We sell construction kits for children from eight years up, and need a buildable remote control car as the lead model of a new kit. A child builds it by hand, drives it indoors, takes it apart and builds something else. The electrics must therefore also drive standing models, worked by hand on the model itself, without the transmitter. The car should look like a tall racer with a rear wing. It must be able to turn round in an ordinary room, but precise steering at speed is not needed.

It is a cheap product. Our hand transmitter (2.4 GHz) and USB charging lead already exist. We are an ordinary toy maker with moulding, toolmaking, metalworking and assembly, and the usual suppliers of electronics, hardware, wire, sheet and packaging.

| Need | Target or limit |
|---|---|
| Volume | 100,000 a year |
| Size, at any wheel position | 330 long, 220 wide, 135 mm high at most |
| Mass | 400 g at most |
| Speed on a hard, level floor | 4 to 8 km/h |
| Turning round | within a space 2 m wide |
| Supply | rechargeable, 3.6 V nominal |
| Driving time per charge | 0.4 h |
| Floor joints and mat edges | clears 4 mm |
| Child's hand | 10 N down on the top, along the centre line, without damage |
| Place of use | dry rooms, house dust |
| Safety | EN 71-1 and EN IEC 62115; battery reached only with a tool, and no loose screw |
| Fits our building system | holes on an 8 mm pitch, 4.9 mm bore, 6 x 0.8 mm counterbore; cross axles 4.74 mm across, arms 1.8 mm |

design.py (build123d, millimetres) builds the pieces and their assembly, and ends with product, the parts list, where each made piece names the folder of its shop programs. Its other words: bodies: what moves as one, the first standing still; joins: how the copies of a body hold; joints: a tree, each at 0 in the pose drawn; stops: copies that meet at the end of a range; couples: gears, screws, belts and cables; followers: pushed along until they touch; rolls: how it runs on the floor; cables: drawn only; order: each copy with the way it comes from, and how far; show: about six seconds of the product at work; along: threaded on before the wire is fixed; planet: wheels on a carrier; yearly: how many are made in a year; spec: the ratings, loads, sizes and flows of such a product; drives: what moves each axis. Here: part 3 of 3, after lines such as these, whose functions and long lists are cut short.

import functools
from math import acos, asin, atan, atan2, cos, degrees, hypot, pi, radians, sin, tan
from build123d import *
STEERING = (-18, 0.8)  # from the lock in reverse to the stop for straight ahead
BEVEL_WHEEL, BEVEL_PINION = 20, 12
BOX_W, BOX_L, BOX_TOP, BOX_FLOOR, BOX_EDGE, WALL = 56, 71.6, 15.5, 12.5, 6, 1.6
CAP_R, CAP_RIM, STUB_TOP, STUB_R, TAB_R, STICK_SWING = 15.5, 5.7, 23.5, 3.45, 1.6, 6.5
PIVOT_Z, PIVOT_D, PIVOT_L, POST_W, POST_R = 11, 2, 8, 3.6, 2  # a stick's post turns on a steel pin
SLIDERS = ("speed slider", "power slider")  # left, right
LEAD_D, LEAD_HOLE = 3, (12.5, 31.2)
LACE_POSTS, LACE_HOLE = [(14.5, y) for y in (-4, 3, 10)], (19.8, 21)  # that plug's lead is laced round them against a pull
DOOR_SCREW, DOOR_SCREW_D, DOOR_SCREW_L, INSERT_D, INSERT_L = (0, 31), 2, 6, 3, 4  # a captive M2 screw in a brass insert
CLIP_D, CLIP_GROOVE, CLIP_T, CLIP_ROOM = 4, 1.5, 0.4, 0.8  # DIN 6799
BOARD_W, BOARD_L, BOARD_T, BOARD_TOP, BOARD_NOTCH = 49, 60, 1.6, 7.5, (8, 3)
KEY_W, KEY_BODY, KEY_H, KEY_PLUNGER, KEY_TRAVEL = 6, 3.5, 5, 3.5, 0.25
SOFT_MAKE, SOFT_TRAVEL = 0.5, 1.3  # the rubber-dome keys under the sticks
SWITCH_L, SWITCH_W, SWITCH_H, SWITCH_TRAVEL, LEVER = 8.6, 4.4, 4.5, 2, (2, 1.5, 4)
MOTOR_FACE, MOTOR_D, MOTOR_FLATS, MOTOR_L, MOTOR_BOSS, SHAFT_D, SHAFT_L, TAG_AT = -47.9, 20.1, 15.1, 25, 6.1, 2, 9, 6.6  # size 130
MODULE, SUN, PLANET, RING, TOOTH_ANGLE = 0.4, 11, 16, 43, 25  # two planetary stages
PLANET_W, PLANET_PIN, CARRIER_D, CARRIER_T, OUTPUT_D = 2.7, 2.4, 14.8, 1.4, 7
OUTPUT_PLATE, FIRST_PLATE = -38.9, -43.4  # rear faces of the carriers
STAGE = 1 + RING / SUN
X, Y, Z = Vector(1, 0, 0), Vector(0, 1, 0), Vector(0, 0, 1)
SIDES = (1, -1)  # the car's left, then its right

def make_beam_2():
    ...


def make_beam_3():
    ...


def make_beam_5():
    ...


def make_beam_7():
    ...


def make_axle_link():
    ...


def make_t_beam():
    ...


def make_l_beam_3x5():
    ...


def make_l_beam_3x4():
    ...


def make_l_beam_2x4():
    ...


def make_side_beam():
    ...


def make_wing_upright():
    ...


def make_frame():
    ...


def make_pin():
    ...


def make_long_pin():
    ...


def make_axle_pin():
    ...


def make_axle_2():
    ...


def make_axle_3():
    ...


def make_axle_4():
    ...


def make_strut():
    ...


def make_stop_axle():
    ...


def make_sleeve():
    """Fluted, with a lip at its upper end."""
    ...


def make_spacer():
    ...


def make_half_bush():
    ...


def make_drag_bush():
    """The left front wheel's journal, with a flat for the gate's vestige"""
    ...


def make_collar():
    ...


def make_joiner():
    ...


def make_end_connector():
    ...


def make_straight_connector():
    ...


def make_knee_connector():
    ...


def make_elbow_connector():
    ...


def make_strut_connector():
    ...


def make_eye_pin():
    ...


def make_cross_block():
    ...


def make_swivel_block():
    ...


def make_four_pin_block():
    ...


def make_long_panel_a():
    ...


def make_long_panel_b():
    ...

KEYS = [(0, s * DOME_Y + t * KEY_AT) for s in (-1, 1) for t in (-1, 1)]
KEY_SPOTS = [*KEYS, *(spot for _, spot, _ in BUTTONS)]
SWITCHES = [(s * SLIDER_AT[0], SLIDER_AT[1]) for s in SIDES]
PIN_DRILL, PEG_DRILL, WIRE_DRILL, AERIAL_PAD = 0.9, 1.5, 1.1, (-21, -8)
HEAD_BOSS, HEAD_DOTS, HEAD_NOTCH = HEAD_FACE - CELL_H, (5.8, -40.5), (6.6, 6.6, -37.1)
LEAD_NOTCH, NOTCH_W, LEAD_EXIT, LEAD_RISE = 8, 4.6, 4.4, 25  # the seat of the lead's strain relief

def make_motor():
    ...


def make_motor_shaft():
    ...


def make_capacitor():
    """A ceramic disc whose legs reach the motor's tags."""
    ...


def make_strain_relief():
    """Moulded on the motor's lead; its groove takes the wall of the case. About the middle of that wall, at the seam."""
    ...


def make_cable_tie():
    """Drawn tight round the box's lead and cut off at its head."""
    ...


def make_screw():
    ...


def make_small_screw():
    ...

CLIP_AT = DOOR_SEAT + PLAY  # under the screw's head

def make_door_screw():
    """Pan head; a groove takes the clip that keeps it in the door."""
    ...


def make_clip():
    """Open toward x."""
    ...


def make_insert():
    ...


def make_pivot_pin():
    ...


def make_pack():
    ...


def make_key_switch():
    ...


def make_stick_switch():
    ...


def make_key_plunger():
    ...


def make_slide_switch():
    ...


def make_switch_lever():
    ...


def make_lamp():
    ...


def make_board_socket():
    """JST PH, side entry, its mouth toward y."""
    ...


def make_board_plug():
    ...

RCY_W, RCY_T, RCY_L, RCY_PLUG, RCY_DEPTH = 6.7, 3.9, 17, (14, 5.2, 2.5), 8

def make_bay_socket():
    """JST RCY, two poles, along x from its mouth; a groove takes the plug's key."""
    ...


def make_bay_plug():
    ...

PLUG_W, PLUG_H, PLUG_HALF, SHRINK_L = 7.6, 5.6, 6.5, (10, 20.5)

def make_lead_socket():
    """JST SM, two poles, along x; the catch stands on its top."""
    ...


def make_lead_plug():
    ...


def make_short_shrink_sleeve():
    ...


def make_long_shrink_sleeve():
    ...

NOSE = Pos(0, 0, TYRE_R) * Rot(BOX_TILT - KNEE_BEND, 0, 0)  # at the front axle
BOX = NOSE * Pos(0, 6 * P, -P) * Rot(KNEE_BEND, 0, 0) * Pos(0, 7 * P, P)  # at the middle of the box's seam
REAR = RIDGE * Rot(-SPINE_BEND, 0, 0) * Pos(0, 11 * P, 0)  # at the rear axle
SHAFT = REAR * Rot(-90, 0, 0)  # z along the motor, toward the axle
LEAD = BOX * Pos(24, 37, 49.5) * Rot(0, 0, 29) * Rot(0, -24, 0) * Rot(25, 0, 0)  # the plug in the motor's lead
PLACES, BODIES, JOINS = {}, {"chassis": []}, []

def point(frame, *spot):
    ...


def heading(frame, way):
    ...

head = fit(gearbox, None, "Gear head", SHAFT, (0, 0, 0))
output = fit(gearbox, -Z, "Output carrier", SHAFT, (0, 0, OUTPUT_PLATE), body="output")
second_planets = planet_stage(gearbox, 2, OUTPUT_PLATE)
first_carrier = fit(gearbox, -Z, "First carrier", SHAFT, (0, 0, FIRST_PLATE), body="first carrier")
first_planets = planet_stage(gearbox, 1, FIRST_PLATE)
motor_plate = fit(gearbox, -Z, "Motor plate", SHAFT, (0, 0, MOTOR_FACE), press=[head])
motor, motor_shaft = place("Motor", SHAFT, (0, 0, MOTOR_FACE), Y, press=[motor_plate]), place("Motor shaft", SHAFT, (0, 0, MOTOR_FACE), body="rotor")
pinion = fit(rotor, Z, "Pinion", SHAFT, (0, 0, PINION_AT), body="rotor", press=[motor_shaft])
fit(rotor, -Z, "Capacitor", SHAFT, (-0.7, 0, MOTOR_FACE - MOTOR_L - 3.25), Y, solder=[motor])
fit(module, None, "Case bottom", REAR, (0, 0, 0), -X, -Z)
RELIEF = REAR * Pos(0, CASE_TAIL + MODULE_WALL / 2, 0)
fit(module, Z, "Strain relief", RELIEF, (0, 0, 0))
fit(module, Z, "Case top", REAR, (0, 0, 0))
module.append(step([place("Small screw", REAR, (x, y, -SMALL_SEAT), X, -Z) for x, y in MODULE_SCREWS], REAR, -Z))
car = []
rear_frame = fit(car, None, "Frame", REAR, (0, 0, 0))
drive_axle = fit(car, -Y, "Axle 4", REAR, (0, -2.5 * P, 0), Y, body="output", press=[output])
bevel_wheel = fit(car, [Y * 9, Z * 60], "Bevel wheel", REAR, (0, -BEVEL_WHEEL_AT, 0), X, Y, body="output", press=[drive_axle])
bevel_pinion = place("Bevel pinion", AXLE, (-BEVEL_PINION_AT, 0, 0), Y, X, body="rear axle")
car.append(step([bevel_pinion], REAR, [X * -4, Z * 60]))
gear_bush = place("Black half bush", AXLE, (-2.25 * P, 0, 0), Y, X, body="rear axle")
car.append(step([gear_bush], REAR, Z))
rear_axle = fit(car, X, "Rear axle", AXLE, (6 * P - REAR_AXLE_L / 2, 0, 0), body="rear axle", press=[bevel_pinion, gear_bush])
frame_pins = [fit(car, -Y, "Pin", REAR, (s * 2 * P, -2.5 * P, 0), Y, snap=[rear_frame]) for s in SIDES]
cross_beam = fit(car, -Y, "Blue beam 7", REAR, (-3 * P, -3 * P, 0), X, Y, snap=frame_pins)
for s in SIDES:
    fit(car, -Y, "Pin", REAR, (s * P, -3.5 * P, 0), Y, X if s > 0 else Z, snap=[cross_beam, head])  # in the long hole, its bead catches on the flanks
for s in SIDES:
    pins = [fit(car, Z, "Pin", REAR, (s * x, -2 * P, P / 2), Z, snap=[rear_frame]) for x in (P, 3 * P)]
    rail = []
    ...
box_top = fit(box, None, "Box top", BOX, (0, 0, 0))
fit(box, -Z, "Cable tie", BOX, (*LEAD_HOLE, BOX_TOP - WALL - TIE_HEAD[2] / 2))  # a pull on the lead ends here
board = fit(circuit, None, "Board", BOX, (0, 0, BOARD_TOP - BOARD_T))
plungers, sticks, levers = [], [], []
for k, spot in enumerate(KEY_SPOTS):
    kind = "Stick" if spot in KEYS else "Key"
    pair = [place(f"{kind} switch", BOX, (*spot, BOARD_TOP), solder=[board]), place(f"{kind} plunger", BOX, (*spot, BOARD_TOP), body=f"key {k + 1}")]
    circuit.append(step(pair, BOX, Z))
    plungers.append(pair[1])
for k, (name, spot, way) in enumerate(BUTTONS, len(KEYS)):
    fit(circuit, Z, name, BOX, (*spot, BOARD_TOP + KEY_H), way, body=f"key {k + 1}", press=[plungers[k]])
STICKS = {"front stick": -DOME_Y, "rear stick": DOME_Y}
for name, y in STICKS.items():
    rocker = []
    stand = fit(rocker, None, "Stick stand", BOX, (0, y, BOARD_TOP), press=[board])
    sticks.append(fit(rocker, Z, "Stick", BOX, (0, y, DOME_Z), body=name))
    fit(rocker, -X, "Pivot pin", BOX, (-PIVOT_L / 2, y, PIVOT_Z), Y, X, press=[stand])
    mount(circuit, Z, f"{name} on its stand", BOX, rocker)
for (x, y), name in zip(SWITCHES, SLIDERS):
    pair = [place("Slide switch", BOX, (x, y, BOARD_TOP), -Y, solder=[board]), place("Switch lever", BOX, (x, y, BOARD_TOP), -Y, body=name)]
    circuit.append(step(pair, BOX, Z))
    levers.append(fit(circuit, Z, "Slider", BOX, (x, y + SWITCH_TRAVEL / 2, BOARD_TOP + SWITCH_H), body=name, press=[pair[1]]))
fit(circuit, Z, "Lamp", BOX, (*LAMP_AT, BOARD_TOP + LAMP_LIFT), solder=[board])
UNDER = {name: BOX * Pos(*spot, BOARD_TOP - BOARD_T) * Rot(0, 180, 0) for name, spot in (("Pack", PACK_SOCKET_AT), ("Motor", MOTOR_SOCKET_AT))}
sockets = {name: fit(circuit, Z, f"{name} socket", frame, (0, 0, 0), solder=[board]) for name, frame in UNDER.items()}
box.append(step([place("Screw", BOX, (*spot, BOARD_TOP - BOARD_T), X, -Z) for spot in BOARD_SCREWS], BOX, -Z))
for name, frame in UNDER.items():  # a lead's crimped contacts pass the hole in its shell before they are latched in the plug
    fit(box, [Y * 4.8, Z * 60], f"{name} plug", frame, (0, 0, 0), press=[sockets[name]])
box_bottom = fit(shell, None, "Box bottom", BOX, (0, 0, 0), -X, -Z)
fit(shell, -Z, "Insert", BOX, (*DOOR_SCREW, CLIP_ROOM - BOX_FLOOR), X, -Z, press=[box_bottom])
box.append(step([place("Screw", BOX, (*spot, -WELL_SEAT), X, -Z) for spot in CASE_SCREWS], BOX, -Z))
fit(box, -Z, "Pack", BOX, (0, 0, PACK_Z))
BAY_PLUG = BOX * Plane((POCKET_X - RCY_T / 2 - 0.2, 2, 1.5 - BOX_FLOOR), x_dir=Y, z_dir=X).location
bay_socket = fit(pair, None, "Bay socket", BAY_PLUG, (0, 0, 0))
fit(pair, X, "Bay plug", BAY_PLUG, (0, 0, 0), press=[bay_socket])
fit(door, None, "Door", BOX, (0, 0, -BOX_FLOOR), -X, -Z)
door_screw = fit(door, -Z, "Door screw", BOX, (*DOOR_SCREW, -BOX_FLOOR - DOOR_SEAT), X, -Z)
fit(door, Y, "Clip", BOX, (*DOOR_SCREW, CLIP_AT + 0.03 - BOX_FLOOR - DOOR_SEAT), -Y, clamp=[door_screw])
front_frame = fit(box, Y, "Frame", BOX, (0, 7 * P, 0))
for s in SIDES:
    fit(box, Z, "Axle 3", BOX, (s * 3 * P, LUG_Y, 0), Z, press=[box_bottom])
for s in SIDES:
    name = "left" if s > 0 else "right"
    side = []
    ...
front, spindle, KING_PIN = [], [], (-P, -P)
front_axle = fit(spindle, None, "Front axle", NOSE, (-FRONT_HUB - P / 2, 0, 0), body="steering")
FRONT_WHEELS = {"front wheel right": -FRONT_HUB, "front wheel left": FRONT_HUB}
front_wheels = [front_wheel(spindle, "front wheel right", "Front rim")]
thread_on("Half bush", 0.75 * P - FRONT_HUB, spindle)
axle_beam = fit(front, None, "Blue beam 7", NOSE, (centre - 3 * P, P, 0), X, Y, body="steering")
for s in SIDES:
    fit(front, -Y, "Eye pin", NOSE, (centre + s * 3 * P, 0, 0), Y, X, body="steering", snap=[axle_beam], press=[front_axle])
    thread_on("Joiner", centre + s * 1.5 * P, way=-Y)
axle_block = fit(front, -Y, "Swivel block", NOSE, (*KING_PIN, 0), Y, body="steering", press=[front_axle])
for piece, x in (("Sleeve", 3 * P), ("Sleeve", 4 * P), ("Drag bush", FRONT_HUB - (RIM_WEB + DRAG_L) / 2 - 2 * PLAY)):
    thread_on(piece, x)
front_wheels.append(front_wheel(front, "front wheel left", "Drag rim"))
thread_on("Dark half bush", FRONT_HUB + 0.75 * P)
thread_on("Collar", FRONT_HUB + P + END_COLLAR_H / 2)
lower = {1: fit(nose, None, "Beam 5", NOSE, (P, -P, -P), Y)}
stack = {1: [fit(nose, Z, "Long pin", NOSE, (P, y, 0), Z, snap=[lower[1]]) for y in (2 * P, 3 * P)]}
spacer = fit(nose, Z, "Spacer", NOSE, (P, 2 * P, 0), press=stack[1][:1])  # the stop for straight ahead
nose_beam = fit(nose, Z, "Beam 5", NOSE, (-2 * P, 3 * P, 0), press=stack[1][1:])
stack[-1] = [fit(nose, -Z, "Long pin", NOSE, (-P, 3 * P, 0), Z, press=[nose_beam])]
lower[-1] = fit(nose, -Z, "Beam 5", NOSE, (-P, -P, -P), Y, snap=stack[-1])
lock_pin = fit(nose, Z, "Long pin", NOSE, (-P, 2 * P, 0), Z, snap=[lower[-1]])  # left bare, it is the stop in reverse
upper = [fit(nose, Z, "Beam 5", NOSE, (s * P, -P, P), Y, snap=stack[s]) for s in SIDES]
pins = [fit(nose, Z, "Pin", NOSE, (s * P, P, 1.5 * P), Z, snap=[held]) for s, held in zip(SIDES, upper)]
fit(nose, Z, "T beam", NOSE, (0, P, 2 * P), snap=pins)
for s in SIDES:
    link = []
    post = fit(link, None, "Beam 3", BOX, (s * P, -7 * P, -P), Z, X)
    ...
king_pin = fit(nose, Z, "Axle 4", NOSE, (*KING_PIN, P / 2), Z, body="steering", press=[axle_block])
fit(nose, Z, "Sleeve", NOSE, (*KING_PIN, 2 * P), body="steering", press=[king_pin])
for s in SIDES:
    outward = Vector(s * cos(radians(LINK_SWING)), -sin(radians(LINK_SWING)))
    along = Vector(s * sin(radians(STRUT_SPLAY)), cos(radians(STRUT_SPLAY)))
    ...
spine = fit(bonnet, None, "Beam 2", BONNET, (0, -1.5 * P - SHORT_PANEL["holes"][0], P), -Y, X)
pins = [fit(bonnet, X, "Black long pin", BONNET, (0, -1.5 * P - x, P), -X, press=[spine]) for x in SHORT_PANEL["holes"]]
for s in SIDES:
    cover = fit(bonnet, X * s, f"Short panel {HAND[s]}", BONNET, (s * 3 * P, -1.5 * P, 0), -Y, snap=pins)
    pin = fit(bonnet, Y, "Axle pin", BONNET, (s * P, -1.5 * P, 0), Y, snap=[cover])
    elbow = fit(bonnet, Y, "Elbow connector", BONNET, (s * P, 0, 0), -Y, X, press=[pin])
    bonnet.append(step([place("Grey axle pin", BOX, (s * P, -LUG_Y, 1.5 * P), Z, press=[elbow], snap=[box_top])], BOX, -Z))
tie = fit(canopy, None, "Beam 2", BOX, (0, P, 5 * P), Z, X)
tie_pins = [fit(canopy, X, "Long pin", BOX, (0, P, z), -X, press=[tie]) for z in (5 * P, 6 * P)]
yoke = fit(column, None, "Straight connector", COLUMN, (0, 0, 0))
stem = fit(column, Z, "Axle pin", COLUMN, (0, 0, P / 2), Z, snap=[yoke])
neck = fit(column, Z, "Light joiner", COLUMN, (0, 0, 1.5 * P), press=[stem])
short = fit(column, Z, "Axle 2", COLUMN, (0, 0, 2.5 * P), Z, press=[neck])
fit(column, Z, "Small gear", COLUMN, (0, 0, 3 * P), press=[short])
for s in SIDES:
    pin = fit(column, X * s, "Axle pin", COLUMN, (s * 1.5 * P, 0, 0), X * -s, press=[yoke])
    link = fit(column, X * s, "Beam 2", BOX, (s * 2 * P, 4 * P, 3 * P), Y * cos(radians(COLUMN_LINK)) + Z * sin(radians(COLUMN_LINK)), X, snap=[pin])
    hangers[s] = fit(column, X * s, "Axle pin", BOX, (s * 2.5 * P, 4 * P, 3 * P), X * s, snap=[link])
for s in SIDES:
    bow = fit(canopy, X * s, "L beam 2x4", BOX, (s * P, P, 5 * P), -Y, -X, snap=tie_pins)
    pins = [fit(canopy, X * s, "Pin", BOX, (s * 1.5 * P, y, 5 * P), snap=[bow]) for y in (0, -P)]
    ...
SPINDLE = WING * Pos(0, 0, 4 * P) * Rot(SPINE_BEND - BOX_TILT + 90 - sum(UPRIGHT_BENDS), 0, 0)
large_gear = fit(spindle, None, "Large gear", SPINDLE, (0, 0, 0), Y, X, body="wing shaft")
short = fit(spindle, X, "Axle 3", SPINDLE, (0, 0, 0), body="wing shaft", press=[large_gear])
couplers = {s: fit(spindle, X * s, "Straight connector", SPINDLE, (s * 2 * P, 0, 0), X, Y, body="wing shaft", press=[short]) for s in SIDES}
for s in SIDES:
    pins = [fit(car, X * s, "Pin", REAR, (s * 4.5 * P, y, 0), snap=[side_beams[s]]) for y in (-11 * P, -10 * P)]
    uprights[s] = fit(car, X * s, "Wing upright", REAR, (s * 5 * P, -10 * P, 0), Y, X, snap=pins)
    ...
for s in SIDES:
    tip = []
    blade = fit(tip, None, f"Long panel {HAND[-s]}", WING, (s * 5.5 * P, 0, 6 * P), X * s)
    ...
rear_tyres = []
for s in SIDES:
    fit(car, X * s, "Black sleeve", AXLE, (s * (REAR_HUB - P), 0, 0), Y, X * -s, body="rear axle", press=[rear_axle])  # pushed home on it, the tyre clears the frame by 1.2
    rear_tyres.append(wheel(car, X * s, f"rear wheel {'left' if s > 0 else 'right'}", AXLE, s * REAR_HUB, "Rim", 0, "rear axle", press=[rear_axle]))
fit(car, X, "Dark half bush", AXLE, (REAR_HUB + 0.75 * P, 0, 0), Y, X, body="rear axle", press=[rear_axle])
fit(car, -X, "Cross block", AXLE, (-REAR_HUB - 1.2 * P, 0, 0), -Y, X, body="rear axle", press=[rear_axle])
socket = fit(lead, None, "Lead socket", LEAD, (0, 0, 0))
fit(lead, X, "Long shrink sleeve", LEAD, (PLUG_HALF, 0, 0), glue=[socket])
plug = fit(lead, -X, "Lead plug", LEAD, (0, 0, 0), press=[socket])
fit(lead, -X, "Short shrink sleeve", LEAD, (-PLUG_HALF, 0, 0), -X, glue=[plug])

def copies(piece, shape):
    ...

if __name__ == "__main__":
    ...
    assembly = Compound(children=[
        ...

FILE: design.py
        *copies("Long panel A", make_long_panel_a()),  # Long panel A
        *copies("Long panel B", make_long_panel_b()),  # Long panel B
        *copies("Frame", make_frame()),  # Frame
        *copies("Side beam", make_side_beam()),  # Side beam
        *copies("Wing upright", make_wing_upright()),  # Wing upright
        *copies("L beam 3x5", make_l_beam_3x5()),  # L beam 3x5
        *copies("L beam 3x4", make_l_beam_3x4()),  # L beam 3x4
        *copies("L beam 2x4", make_l_beam_2x4()),  # L beam 2x4
        *copies("T beam", make_t_beam()),  # T beam
        *copies("Blue beam 7", make_beam_7()),  # Blue beam 7
        *copies("Beam 5", make_beam_5()),  # Beam 5
        *copies("Beam 3", make_beam_3()),  # Beam 3
        *copies("Beam 2", make_beam_2()),  # Beam 2
        *copies("Axle link", make_axle_link()),  # Axle link
        *copies("Cross block", make_cross_block()),  # Cross block
        *copies("Swivel block", make_swivel_block()),  # Swivel block
        *copies("Four-pin block", make_four_pin_block()),  # Four-pin block
        *copies("Eye pin", make_eye_pin()),  # Eye pin
        *copies("End connector", make_end_connector()),  # End connector
        *copies("Straight connector", make_straight_connector()),  # Straight connector
        *copies("Knee connector", make_knee_connector()),  # Knee connector
        *copies("Elbow connector", make_elbow_connector()),  # Elbow connector
        *copies("Strut connector", make_strut_connector()),  # Strut connector
        *copies("Strut", make_strut()),  # Strut
        *copies("Joiner", make_joiner()),  # Joiner
        *copies("Light joiner", make_joiner()),  # Light joiner
        *copies("Sleeve", make_sleeve()),  # Sleeve
        *copies("Black sleeve", make_sleeve()),  # Black sleeve
        *copies("Spacer", make_spacer()),  # Spacer
        *copies("Half bush", make_half_bush()),  # Half bush
        *copies("Drag bush", make_drag_bush()),  # Drag bush
        *copies("Dark half bush", make_half_bush()),  # Dark half bush
        *copies("Black half bush", make_half_bush()),  # Black half bush
        *copies("Collar", make_collar()),  # Collar
        *copies("Axle 2", make_axle_2()),  # Axle 2
        *copies("Red axle 2", make_axle_2()),  # Red axle 2
        *copies("Axle 3", make_axle_3()),  # Axle 3
        *copies("Axle 4", make_axle_4()),  # Axle 4
        *copies("Stop axle", make_stop_axle()),  # Stop axle
        *copies("Pin", make_pin()),  # Pin
        *copies("Blue pin", make_pin()),  # Blue pin
        *copies("Long pin", make_long_pin()),  # Long pin
        *copies("Black long pin", make_long_pin()),  # Black long pin
        *copies("Axle pin", make_axle_pin()),  # Axle pin
        *copies("Grey axle pin", make_axle_pin()),  # Grey axle pin
        *copies("Motor", make_motor()),  # Motor
        *copies("Motor shaft", make_motor_shaft()),  # Motor shaft
        *copies("Capacitor", make_capacitor()),  # Capacitor
        *copies("Pack", make_pack()),  # Pack
        *copies("Pack socket", make_board_socket()),  # Pack socket
        *copies("Pack plug", make_board_plug()),  # Pack plug
        *copies("Motor socket", make_board_socket()),  # Motor socket
        *copies("Motor plug", make_board_plug()),  # Motor plug
        *copies("Bay socket", make_bay_socket()),  # Bay socket
        *copies("Bay plug", make_bay_plug()),  # Bay plug
        *copies("Key switch", make_key_switch()),  # Key switch
        *copies("Key plunger", make_key_plunger()),  # Key plunger
        *copies("Stick switch", make_stick_switch()),  # Stick switch
        *copies("Stick plunger", make_key_plunger()),  # Stick plunger
        *copies("Slide switch", make_slide_switch()),  # Slide switch
        *copies("Switch lever", make_switch_lever()),  # Switch lever
        *copies("Lamp", make_lamp()),  # Lamp
        *copies("Lead socket", make_lead_socket()),  # Lead socket
        *copies("Lead plug", make_lead_plug()),  # Lead plug
        *copies("Short shrink sleeve", make_short_shrink_sleeve()),  # Short shrink sleeve
        *copies("Long shrink sleeve", make_long_shrink_sleeve()),  # Long shrink sleeve
        *copies("Strain relief", make_strain_relief()),  # Strain relief
        *copies("Cable tie", make_cable_tie()),  # Cable tie
        *copies("Screw", make_screw()),  # Screw
        *copies("Small screw", make_small_screw()),  # Small screw
        *copies("Door screw", make_door_screw()),  # Door screw
        *copies("Clip", make_clip()),  # Clip
        *copies("Insert", make_insert()),  # Insert
        *copies("Pivot pin", make_pivot_pin()),  # Pivot pin
    ])

ACETAL, NYLON, ALUMINIUM = "acetal (POM)", "PA6", "aluminium 6063-T6"
BLUE, GREY, PALE, DARK, BLACK = "#0a72e0 plastic", "#b6b7b5 plastic", "#d2d0cc plastic", "#66686c plastic", "#1e1e20 plastic"
ORANGE, RED, WHITE = "#ff6a08 plastic", "#e01818 plastic", "#f0f0ee plastic"
MOTOR = "small brushed DC motor 130, 3.7 V, 13000 rpm, knurled shaft"
KEY_SWITCH, SLIDE_SWITCH = "tactile switch 6 x 6 x 5, surface mount, 1.6 N", "slide switch SPDT, 8.6 x 4.4, 2 mm travel, lever 4"
SOFT_SWITCH = f"soft tactile switch 6 x 6 x 5, surface mount, rubber dome, 1.6 N, closes at {SOFT_MAKE} of {SOFT_TRAVEL} mm travel"
PH_SOCKET, PH_PLUG = "JST PH socket, 2 poles, 2 A, side entry", "JST PH plug, 2 poles, 2 A"
VOLTS, IDLE_RPM, BEST_NM, STALL_NM, EFFICIENCY = 3.6, 12650, 0.0007, 0.0032, 0.7  # the motor on this pack and board
REDUCTION = STAGE ** 2 * BEVEL_PINION / BEVEL_WHEEL  # 14.5 from the motor to the wheels: 875 rpm, 6.1 km/h without load


def made(folder, material, finish):
    return {"folder": folder, "material": material, "finish": finish}


def bought(name, material, finish, grams):
    return {"bought": name, "material": material, "finish": finish, "grams": grams}


def joint(name, kind, frame, spot, way, on="chassis", **more):
    return {"name": name, "type": kind, "on": on, "moves": name, "at": point(frame, *spot), "axis": heading(frame, way), **more}


def cable(d, finish, *stations):
    return {"d": d, "finish": finish, "through": [["chassis", point(frame, *spot), heading(frame, Vector(way).normalized())] for frame, spot, way in stations]}


STAGES = ((1, first_planets, "first carrier"), (2, second_planets, "output"))
WORLD, TAGS = Location(), MOTOR_FACE - MOTOR_L - 2.4
CORES, PLUG_TAIL = list(zip(SIDES, ("red plastic", "black plastic"))), 5.3
EXIT, LEAD_END = Vector(0, -cos(radians(LEAD_RISE)), sin(radians(LEAD_RISE))), BOX_TOP - 5

product = {
    "name": "Radio-controlled racer from a construction kit",
    "yearly": 100000,
    "pieces": {
        "Box top": made("box_top", "ABS", GREY),
        "Box bottom": made("box_bottom", "ABS", GREY),
        "Door": made("door", "ABS", GREY),
        "Stick": made("stick", "ABS", ORANGE),
        "Stick stand": made("stick_stand", ACETAL, WHITE),
        "Slider": made("slider", "ABS", ORANGE),
        "Trim button": made("trim_button", "ABS", ORANGE),
        "Pair button": made("pair_button", "ABS", ORANGE),
        "Board": made("board", "FR4", "green"),
        "Case top": made("case_top", "ABS", GREY),
        "Case bottom": made("case_bottom", "ABS", GREY),
        "Gear head": made("gear_head", NYLON, DARK),
        "Motor plate": made("motor_plate", NYLON, WHITE),
        "Pinion": made("pinion", NYLON, WHITE),
        "Planet": made("planet", ACETAL, WHITE),
        "First carrier": made("first_carrier", NYLON, WHITE),
        "Output carrier": made("output_carrier", ACETAL, ORANGE),
        "Bevel wheel": made("bevel_wheel", ACETAL, BLACK),
        "Bevel pinion": made("bevel_pinion", NYLON, BLACK),
        "Large gear": made("large_gear", ACETAL, BLACK),
        "Small gear": made("small_gear", ACETAL, BLACK),
        "Rim": made("rim", "ABS", BLACK),
        "Front rim": made("front_rim", "ABS", BLACK),
        "Drag rim": made("drag_rim", "ABS", BLACK),
        "Tyre": made("tyre", "TPE", "black rubber"),
        "Rear axle": made("rear_axle", ALUMINIUM, "aluminium"),
        "Front axle": made("front_axle", ACETAL, PALE),
        "Short panel A": made("short_panel_a", "ABS", BLUE),
        "Short panel B": made("short_panel_b", "ABS", BLUE),
        "Long panel A": made("long_panel_a", "ABS", BLUE),
        "Long panel B": made("long_panel_b", "ABS", BLUE),
        "Frame": made("frame", "ABS", GREY),
        "Side beam": made("side_beam", "ABS", BLUE),
        "Wing upright": made("wing_upright", "ABS", BLUE),
        "L beam 3x5": made("l_beam_3x5", "ABS", BLUE),
        "L beam 3x4": made("l_beam_3x4", "ABS", GREY),
        "L beam 2x4": made("l_beam_2x4", "ABS", GREY),
        "T beam": made("t_beam", "ABS", GREY),
        "Blue beam 7": made("beam_7", "ABS", BLUE),
        "Beam 5": made("beam_5", "ABS", BLACK),
        "Beam 3": made("beam_3", "ABS", GREY),
        "Beam 2": made("beam_2", "ABS", GREY),
        "Axle link": made("axle_link", "ABS", GREY),
        "Cross block": made("cross_block", "ABS", GREY),
        "Swivel block": made("swivel_block", ACETAL, GREY),
        "Four-pin block": made("four_pin_block", ACETAL, GREY),
        "Eye pin": made("eye_pin", ACETAL, DARK),
        "End connector": made("end_connector", "ABS", GREY),
        "Straight connector": made("straight_connector", "ABS", GREY),
        "Knee connector": made("knee_connector", "ABS", GREY),
        "Elbow connector": made("elbow_connector", "ABS", GREY),
        "Strut connector": made("strut_connector", "ABS", GREY),
        "Strut": made("strut", ACETAL, PALE),
        "Joiner": made("joiner", "ABS", DARK),
        "Light joiner": made("joiner", "ABS", GREY),
        "Sleeve": made("sleeve", "ABS", GREY),
        "Black sleeve": made("sleeve", "ABS", BLACK),
        "Spacer": made("spacer", "ABS", GREY),
        "Half bush": made("half_bush", "ABS", PALE),
        "Drag bush": made("drag_bush", ACETAL, PALE),
        "Dark half bush": made("half_bush", "ABS", DARK),
        "Black half bush": made("half_bush", "ABS", BLACK),
        "Collar": made("collar", "ABS", WHITE),
        "Axle 2": made("axle_2", ACETAL, PALE),
        "Red axle 2": made("axle_2", ACETAL, RED),
        "Axle 3": made("axle_3", ACETAL, PALE),

        "Axle 4": made("axle_4", ACETAL, PALE),
        "Stop axle": made("stop_axle", ACETAL, GREY),
        "Pin": made("pin", ACETAL, BLACK),
        "Blue pin": made("pin", ACETAL, BLUE),
        "Long pin": made("long_pin", ACETAL, BLUE),
        "Black long pin": made("long_pin", ACETAL, BLACK),
        "Axle pin": made("axle_pin", ACETAL, BLUE),
        "Grey axle pin": made("axle_pin", ACETAL, GREY),
        "Motor": bought(MOTOR, "steel", "zinc steel", 16.6),
        "Motor shaft": bought(MOTOR, "steel", "steel", 0.27),
        "Capacitor": bought("ceramic capacitor 100 nF 50 V, leaded", "ceramic", "#c98a2c plastic", 0.1),
        "Pack": bought("NiMH battery of 3 AA cells, 3.6 V 700 mAh, with lead and 1.2 A resettable strap fuse", "steel", "#2f9e44 plastic", 57),
        "Pack socket": bought(PH_SOCKET, "pa6", WHITE, 0.2),
        "Pack plug": bought(PH_PLUG, "pa6", WHITE, 0.15),
        "Motor socket": bought(PH_SOCKET, "pa6", WHITE, 0.2),
        "Motor plug": bought(PH_PLUG, "pa6", WHITE, 0.15),
        "Bay socket": bought("JST RCY socket, 2 poles, 3 A", "pa6", RED, 0.45),
        "Bay plug": bought("JST RCY plug, 2 poles, 3 A", "pa6", RED, 0.25),
        "Key switch": bought(KEY_SWITCH, "pa6", "black plastic", 0.25),
        "Key plunger": bought(KEY_SWITCH, "pom", "grey plastic", 0.034),
        "Stick switch": bought(SOFT_SWITCH, "pa6", "black plastic", 0.22),
        "Stick plunger": bought(SOFT_SWITCH, "pom", "grey plastic", 0.034),
        "Slide switch": bought(SLIDE_SWITCH, "zinc steel", "zinc steel", 0.37),
        "Switch lever": bought(SLIDE_SWITCH, "pom", "black plastic", 0.04),
        "Lamp": bought("LED 3 mm, red, 2 V 20 mA", "epoxy", "#5a0c10 plastic", 0.1),
        "Lead socket": bought("JST SM socket, 2 poles, 3 A", "pa6", BLACK, 0.7),
        "Lead plug": bought("JST SM latching plug, 2 poles, 3 A", "pa6", BLACK, 0.5),
        "Short shrink sleeve": bought(f"glue-lined heat-shrink sleeve 6 x {SHRINK_L[0]}", "polyolefin", WHITE, 0.15),
        "Long shrink sleeve": bought(f"glue-lined heat-shrink sleeve 6 x {SHRINK_L[1]}", "polyolefin", WHITE, 0.3),
        "Strain relief": bought("strain relief, moulded on the two-core 26 AWG lead", "pvc", BLACK, 0.1),
        "Cable tie": bought("cable tie 1.8 x 71, cut off", "pa6", WHITE, 0.05),
        "Screw": {"bought": "TAPPING 2.2x6.5"},
        "Small screw": {"bought": "TAPPING 1.7x6"},
        "Door screw": {**bought("captive pan head screw M2 x 6, cross recess, grooved for its clip", "steel", "zinc steel", 0.27),
                       "threads": [{"male": True, "d": DOOR_SCREW_D, "pitch": 0.4, "from": [0, 0, -CLIP_AT - CLIP_T - 0.05], "to": [0, 0, -DOOR_SCREW_L]}]},
        "Clip": {"bought": "DIN6799 1.5"},
        "Insert": {"bought": "INSERT M2x4"},
        "Pivot pin": {"bought": "ISO2338 2x8"},
    },
    "bodies": BODIES,
    # The beads of the pins have a ramp on both sides, so that the kit comes apart again by hand
    "joins": JOINS,
    "joints": [
        # The axles run dry in the holes of frame and beams, at 0.22 m/s and, at rated torque, under 0.1 MPa
        joint("rear axle", "hinge", REAR, (0, 0, 0), X),
        joint("steering", "hinge", NOSE, (*KING_PIN, 0), Z, range=list(STEERING), holds_by="load"),
        *[joint(name, "hinge", NOSE, (x, 0, 0), X, on="steering") for name, x in FRONT_WHEELS.items()],
        joint("output", "hinge", SHAFT, (0, 0, HEAD_BOSS), Z),
        joint("first carrier", "hinge", SHAFT, (0, 0, FIRST_PLATE), Z),
        joint("rotor", "hinge", SHAFT, (0, 0, MOTOR_FACE), Z),
        *[joint(f"planet {n}{'abc'[k]}", "hinge", SHAFT, spot + Z * PLANET_W / 2, Z, on=carrier) for n, planets, carrier in STAGES for k, (_, spot) in enumerate(planets)],
        joint("wing shaft", "hinge", SPINDLE, (0, 0, 0), X),
        # A stick closes its key at half its swing. Its tabs meet the box at full swing, while the key still has 0.25 to go
        *[joint(name, "hinge", BOX, (0, y, PIVOT_Z), X, range=[-STICK_SWING, STICK_SWING], holds_by="hand") for name, y in STICKS.items()],
        *[joint(f"key {k + 1}", "slide", BOX, (*spot, BOARD_TOP + KEY_H), -Z, range=[0, SOFT_TRAVEL if spot in KEYS else KEY_TRAVEL]) for k, spot in enumerate(KEY_SPOTS)],
        *[joint(name, "slide", BOX, (*spot, BOARD_TOP + SWITCH_H), -Y, range=[0, SWITCH_TRAVEL]) for spot, name in zip(SWITCHES, SLIDERS)],
    ],
    "stops": [*[{"joint": "steering", "at": at, "between": [axle_beam, stop]} for at, stop in zip(STEERING, (lock_pin, spacer))],
              *[{"joint": name, "at": s * STICK_SWING, "between": [stick, box_top]} for name, stick in zip(STICKS, sticks) for s in SIDES]],
    "couples": [
        {"follows": "output", "drive": "rear axle", "ratio": -BEVEL_PINION / BEVEL_WHEEL, "between": [bevel_wheel, bevel_pinion]},
        *[{"follows": f"planet 2{'abc'[k]}", "drive": "output", "ratio": -RING / PLANET, "between": [planet, head], "planet": True} for k, (planet, _) in enumerate(second_planets)],
        {"follows": "first carrier", "drive": "output", "ratio": STAGE, "between": [first_carrier, second_planets[0][0]], "planet": True},
        *[{"follows": f"planet 1{'abc'[k]}", "drive": "first carrier", "ratio": -RING / PLANET, "between": [planet, head], "planet": True} for k, (planet, _) in enumerate(first_planets)],
        {"follows": "rotor", "drive": "first carrier", "ratio": STAGE, "between": [pinion, first_planets[0][0]], "planet": True},
    ],
    "followers": [{"joint": f"key {k + 1}", "between": [plungers[k], sticks[k // 2]], "toward": -1} for k in range(len(KEYS))],
    "drives": [{"joint": "rear axle", "by": [motor, motor_shaft], "rated": round(BEST_NM * REDUCTION * EFFICIENCY, 4),
                "peak": round(STALL_NM * REDUCTION * EFFICIENCY, 4), "speed": round(6 * IDLE_RPM / REDUCTION)}],
    "rolls": {"along": [0, -1, 0], "wheels": [list(pair) for pair in front_wheels] + [["rear axle", tyre] for tyre in rear_tyres], "driven_by": "rear axle"},
    # One rail: the pack, 3.6 V, 0.53 A at rated torque and 1.5 A at stall, through a 1.2 A resettable fuse at its cells, its RCY plug, a PH plug at the board,
    # a 0.65 A resettable fuse against shorts and a MOSFET that the power slider switches.
    # It feeds a bridge of four MOSFETs (4 A), which drives the motor through a PH plug, the two-core lead and its SM plug,
    # and a 3 V, 250 mA regulator for the radio, the controller, the lamp, the seven key switches and the speed slider.
    # A 50 milliohm shunt under the bridge tells the controller the motor's current. After 2 s over 0.8 A (the tyres slip at 1.1 A)
    # it cuts the drive until the control has been let go for 10 s
    # The car is driven from the kit's hand transmitter, and its pack is unplugged in the bay for the kit's USB charging lead; both are left out
    # For the kit's standing builds the front stick runs the motor while it is held, and the rear one leaves it running;
    # the twin buttons trim its speed up and down, and the low one pairs the radio
    # The power slider stops the motor, and so does the loss of the signal while the radio drives it; the bridge brakes it by shorting it.
    "cables": [
        cable(LEAD_D, "black rubber", *[(RELIEF, Z * LEAD_EXIT + EXIT * k, EXIT) for k in (-1.8, 1.8)], (REAR, (0.5, -86, 10.3), (0.2, -0.7, 1)), (WORLD, (13, 169.5, 86.5), (1, 0.2, 0.9)),
              (WORLD, (28, 170, 100), (1, -0.25, 0.9)), (WORLD, (45, 160.5, 113.5), (1, -1.1, 0.8)), (WORLD, (51.5, 145, 118.5), (0.1, -1, 0)),
              (LEAD, (PLUG_HALF + SHRINK_L[1], 0, 0), -X), (LEAD, (PLUG_HALF + 0.2, 0, 0), -X)),
        cable(LEAD_D, "black rubber", (LEAD, (-PLUG_HALF - 0.2, 0, 0), -X), (LEAD, (-PLUG_HALF - SHRINK_L[0], 0, 0), -X), (BOX, (5.7, 28, 35), (-0.2, 0.1, -1)),
              (BOX, (7.2, 30, 24.5), (0.35, 0.2, -1)), (BOX, (*LEAD_HOLE, BOX_TOP), -Z), (BOX, (*LEAD_HOLE, LEAD_END), -Z)),
        *[cable(1, finish, (BOX, (*LEAD_HOLE, LEAD_END), (-s * 0.4, 0.2, -1)), (BOX, (LEAD_HOLE[0] - s * 0.7, LEAD_HOLE[1] + 0.6, 6.8), -Z),
                (UNDER["Motor"], (s - 0.3, 8.6, 3), -Y), (UNDER["Motor"], (s, PLUG_TAIL, 3), -Y)) for s, finish in CORES],
        *[cable(1, finish, (REAR, (0.7, TAGS, s * TAG_AT), (0, -0.6, -s)), (RELIEF, Z * (LEAD_EXIT + s * 0.6) - EXIT * 2.2, (0, -0.3, -s))) for s, finish in CORES],
        *[cable(1, finish, (UNDER["Pack"], (s, PLUG_TAIL, 3), Y), *[(BOX, (x + t * 1.6, y, 2.7 - s * 0.55), Y) for (x, y), t in zip(LACE_POSTS, (-1, 1, -1))],
                (BOX, (17.3 + s * 0.4, 15.5, 3.4), (1, 1.3, 0.1)), (BOX, (LACE_HOLE[0] + s * 0.55, LACE_HOLE[1], 0.8), -Z), (BOX, (24.2 + s * 0.55, 14, -3.4), -Y),
                (BOX, (24.2 + s * 0.55, -18, -3.4), -Y), (BOX, (24.2 + s * 0.55, -22.5, -7.5), -Z), (BAY_PLUG, (-RCY_L, s * 1.25, 0), X)) for s, finish in CORES],
        *[cable(1, finish, (BAY_PLUG, (RCY_PLUG[0] - RCY_DEPTH, s * 1.25, 0), X), (BAY_PLUG, (14, s * 1.25, 0), X), (BOX, (21.5, 22.5, s * 0.6 - 9.6), (-1, 0.6, 0))) for s, finish in CORES],
        cable(0.8, "white plastic", (BOX, (*AERIAL_PAD, BOARD_TOP), Z), (BOX, (-24, -5, 11), Y), (BOX, (-24, 20, 10.5), Y)),  # the aerial, a quarter wave
    ],
    "order": car,
    "show": [{"move": {"power slider": SWITCH_TRAVEL}, "seconds": 0.3}, {"light": True, "seconds": 0.2}, {"move": {"front stick": STICK_SWING, "rear axle": 40}, "seconds": 0.3},
             {"move": {"front stick": 0}, "seconds": 0.2}, {"move": {"rear axle": 720}, "seconds": 2},
             {"move": {"rear axle": 600, "steering": STEERING[0]}, "seconds": 0.6}, {"move": {"rear axle": 0}, "seconds": 1.5},
             {"move": {"rear axle": 240, "steering": 0}, "seconds": 0.9}],
    "spec": {"grams": 330, "volts": VOLTS, "run_hours": 0.4},
}
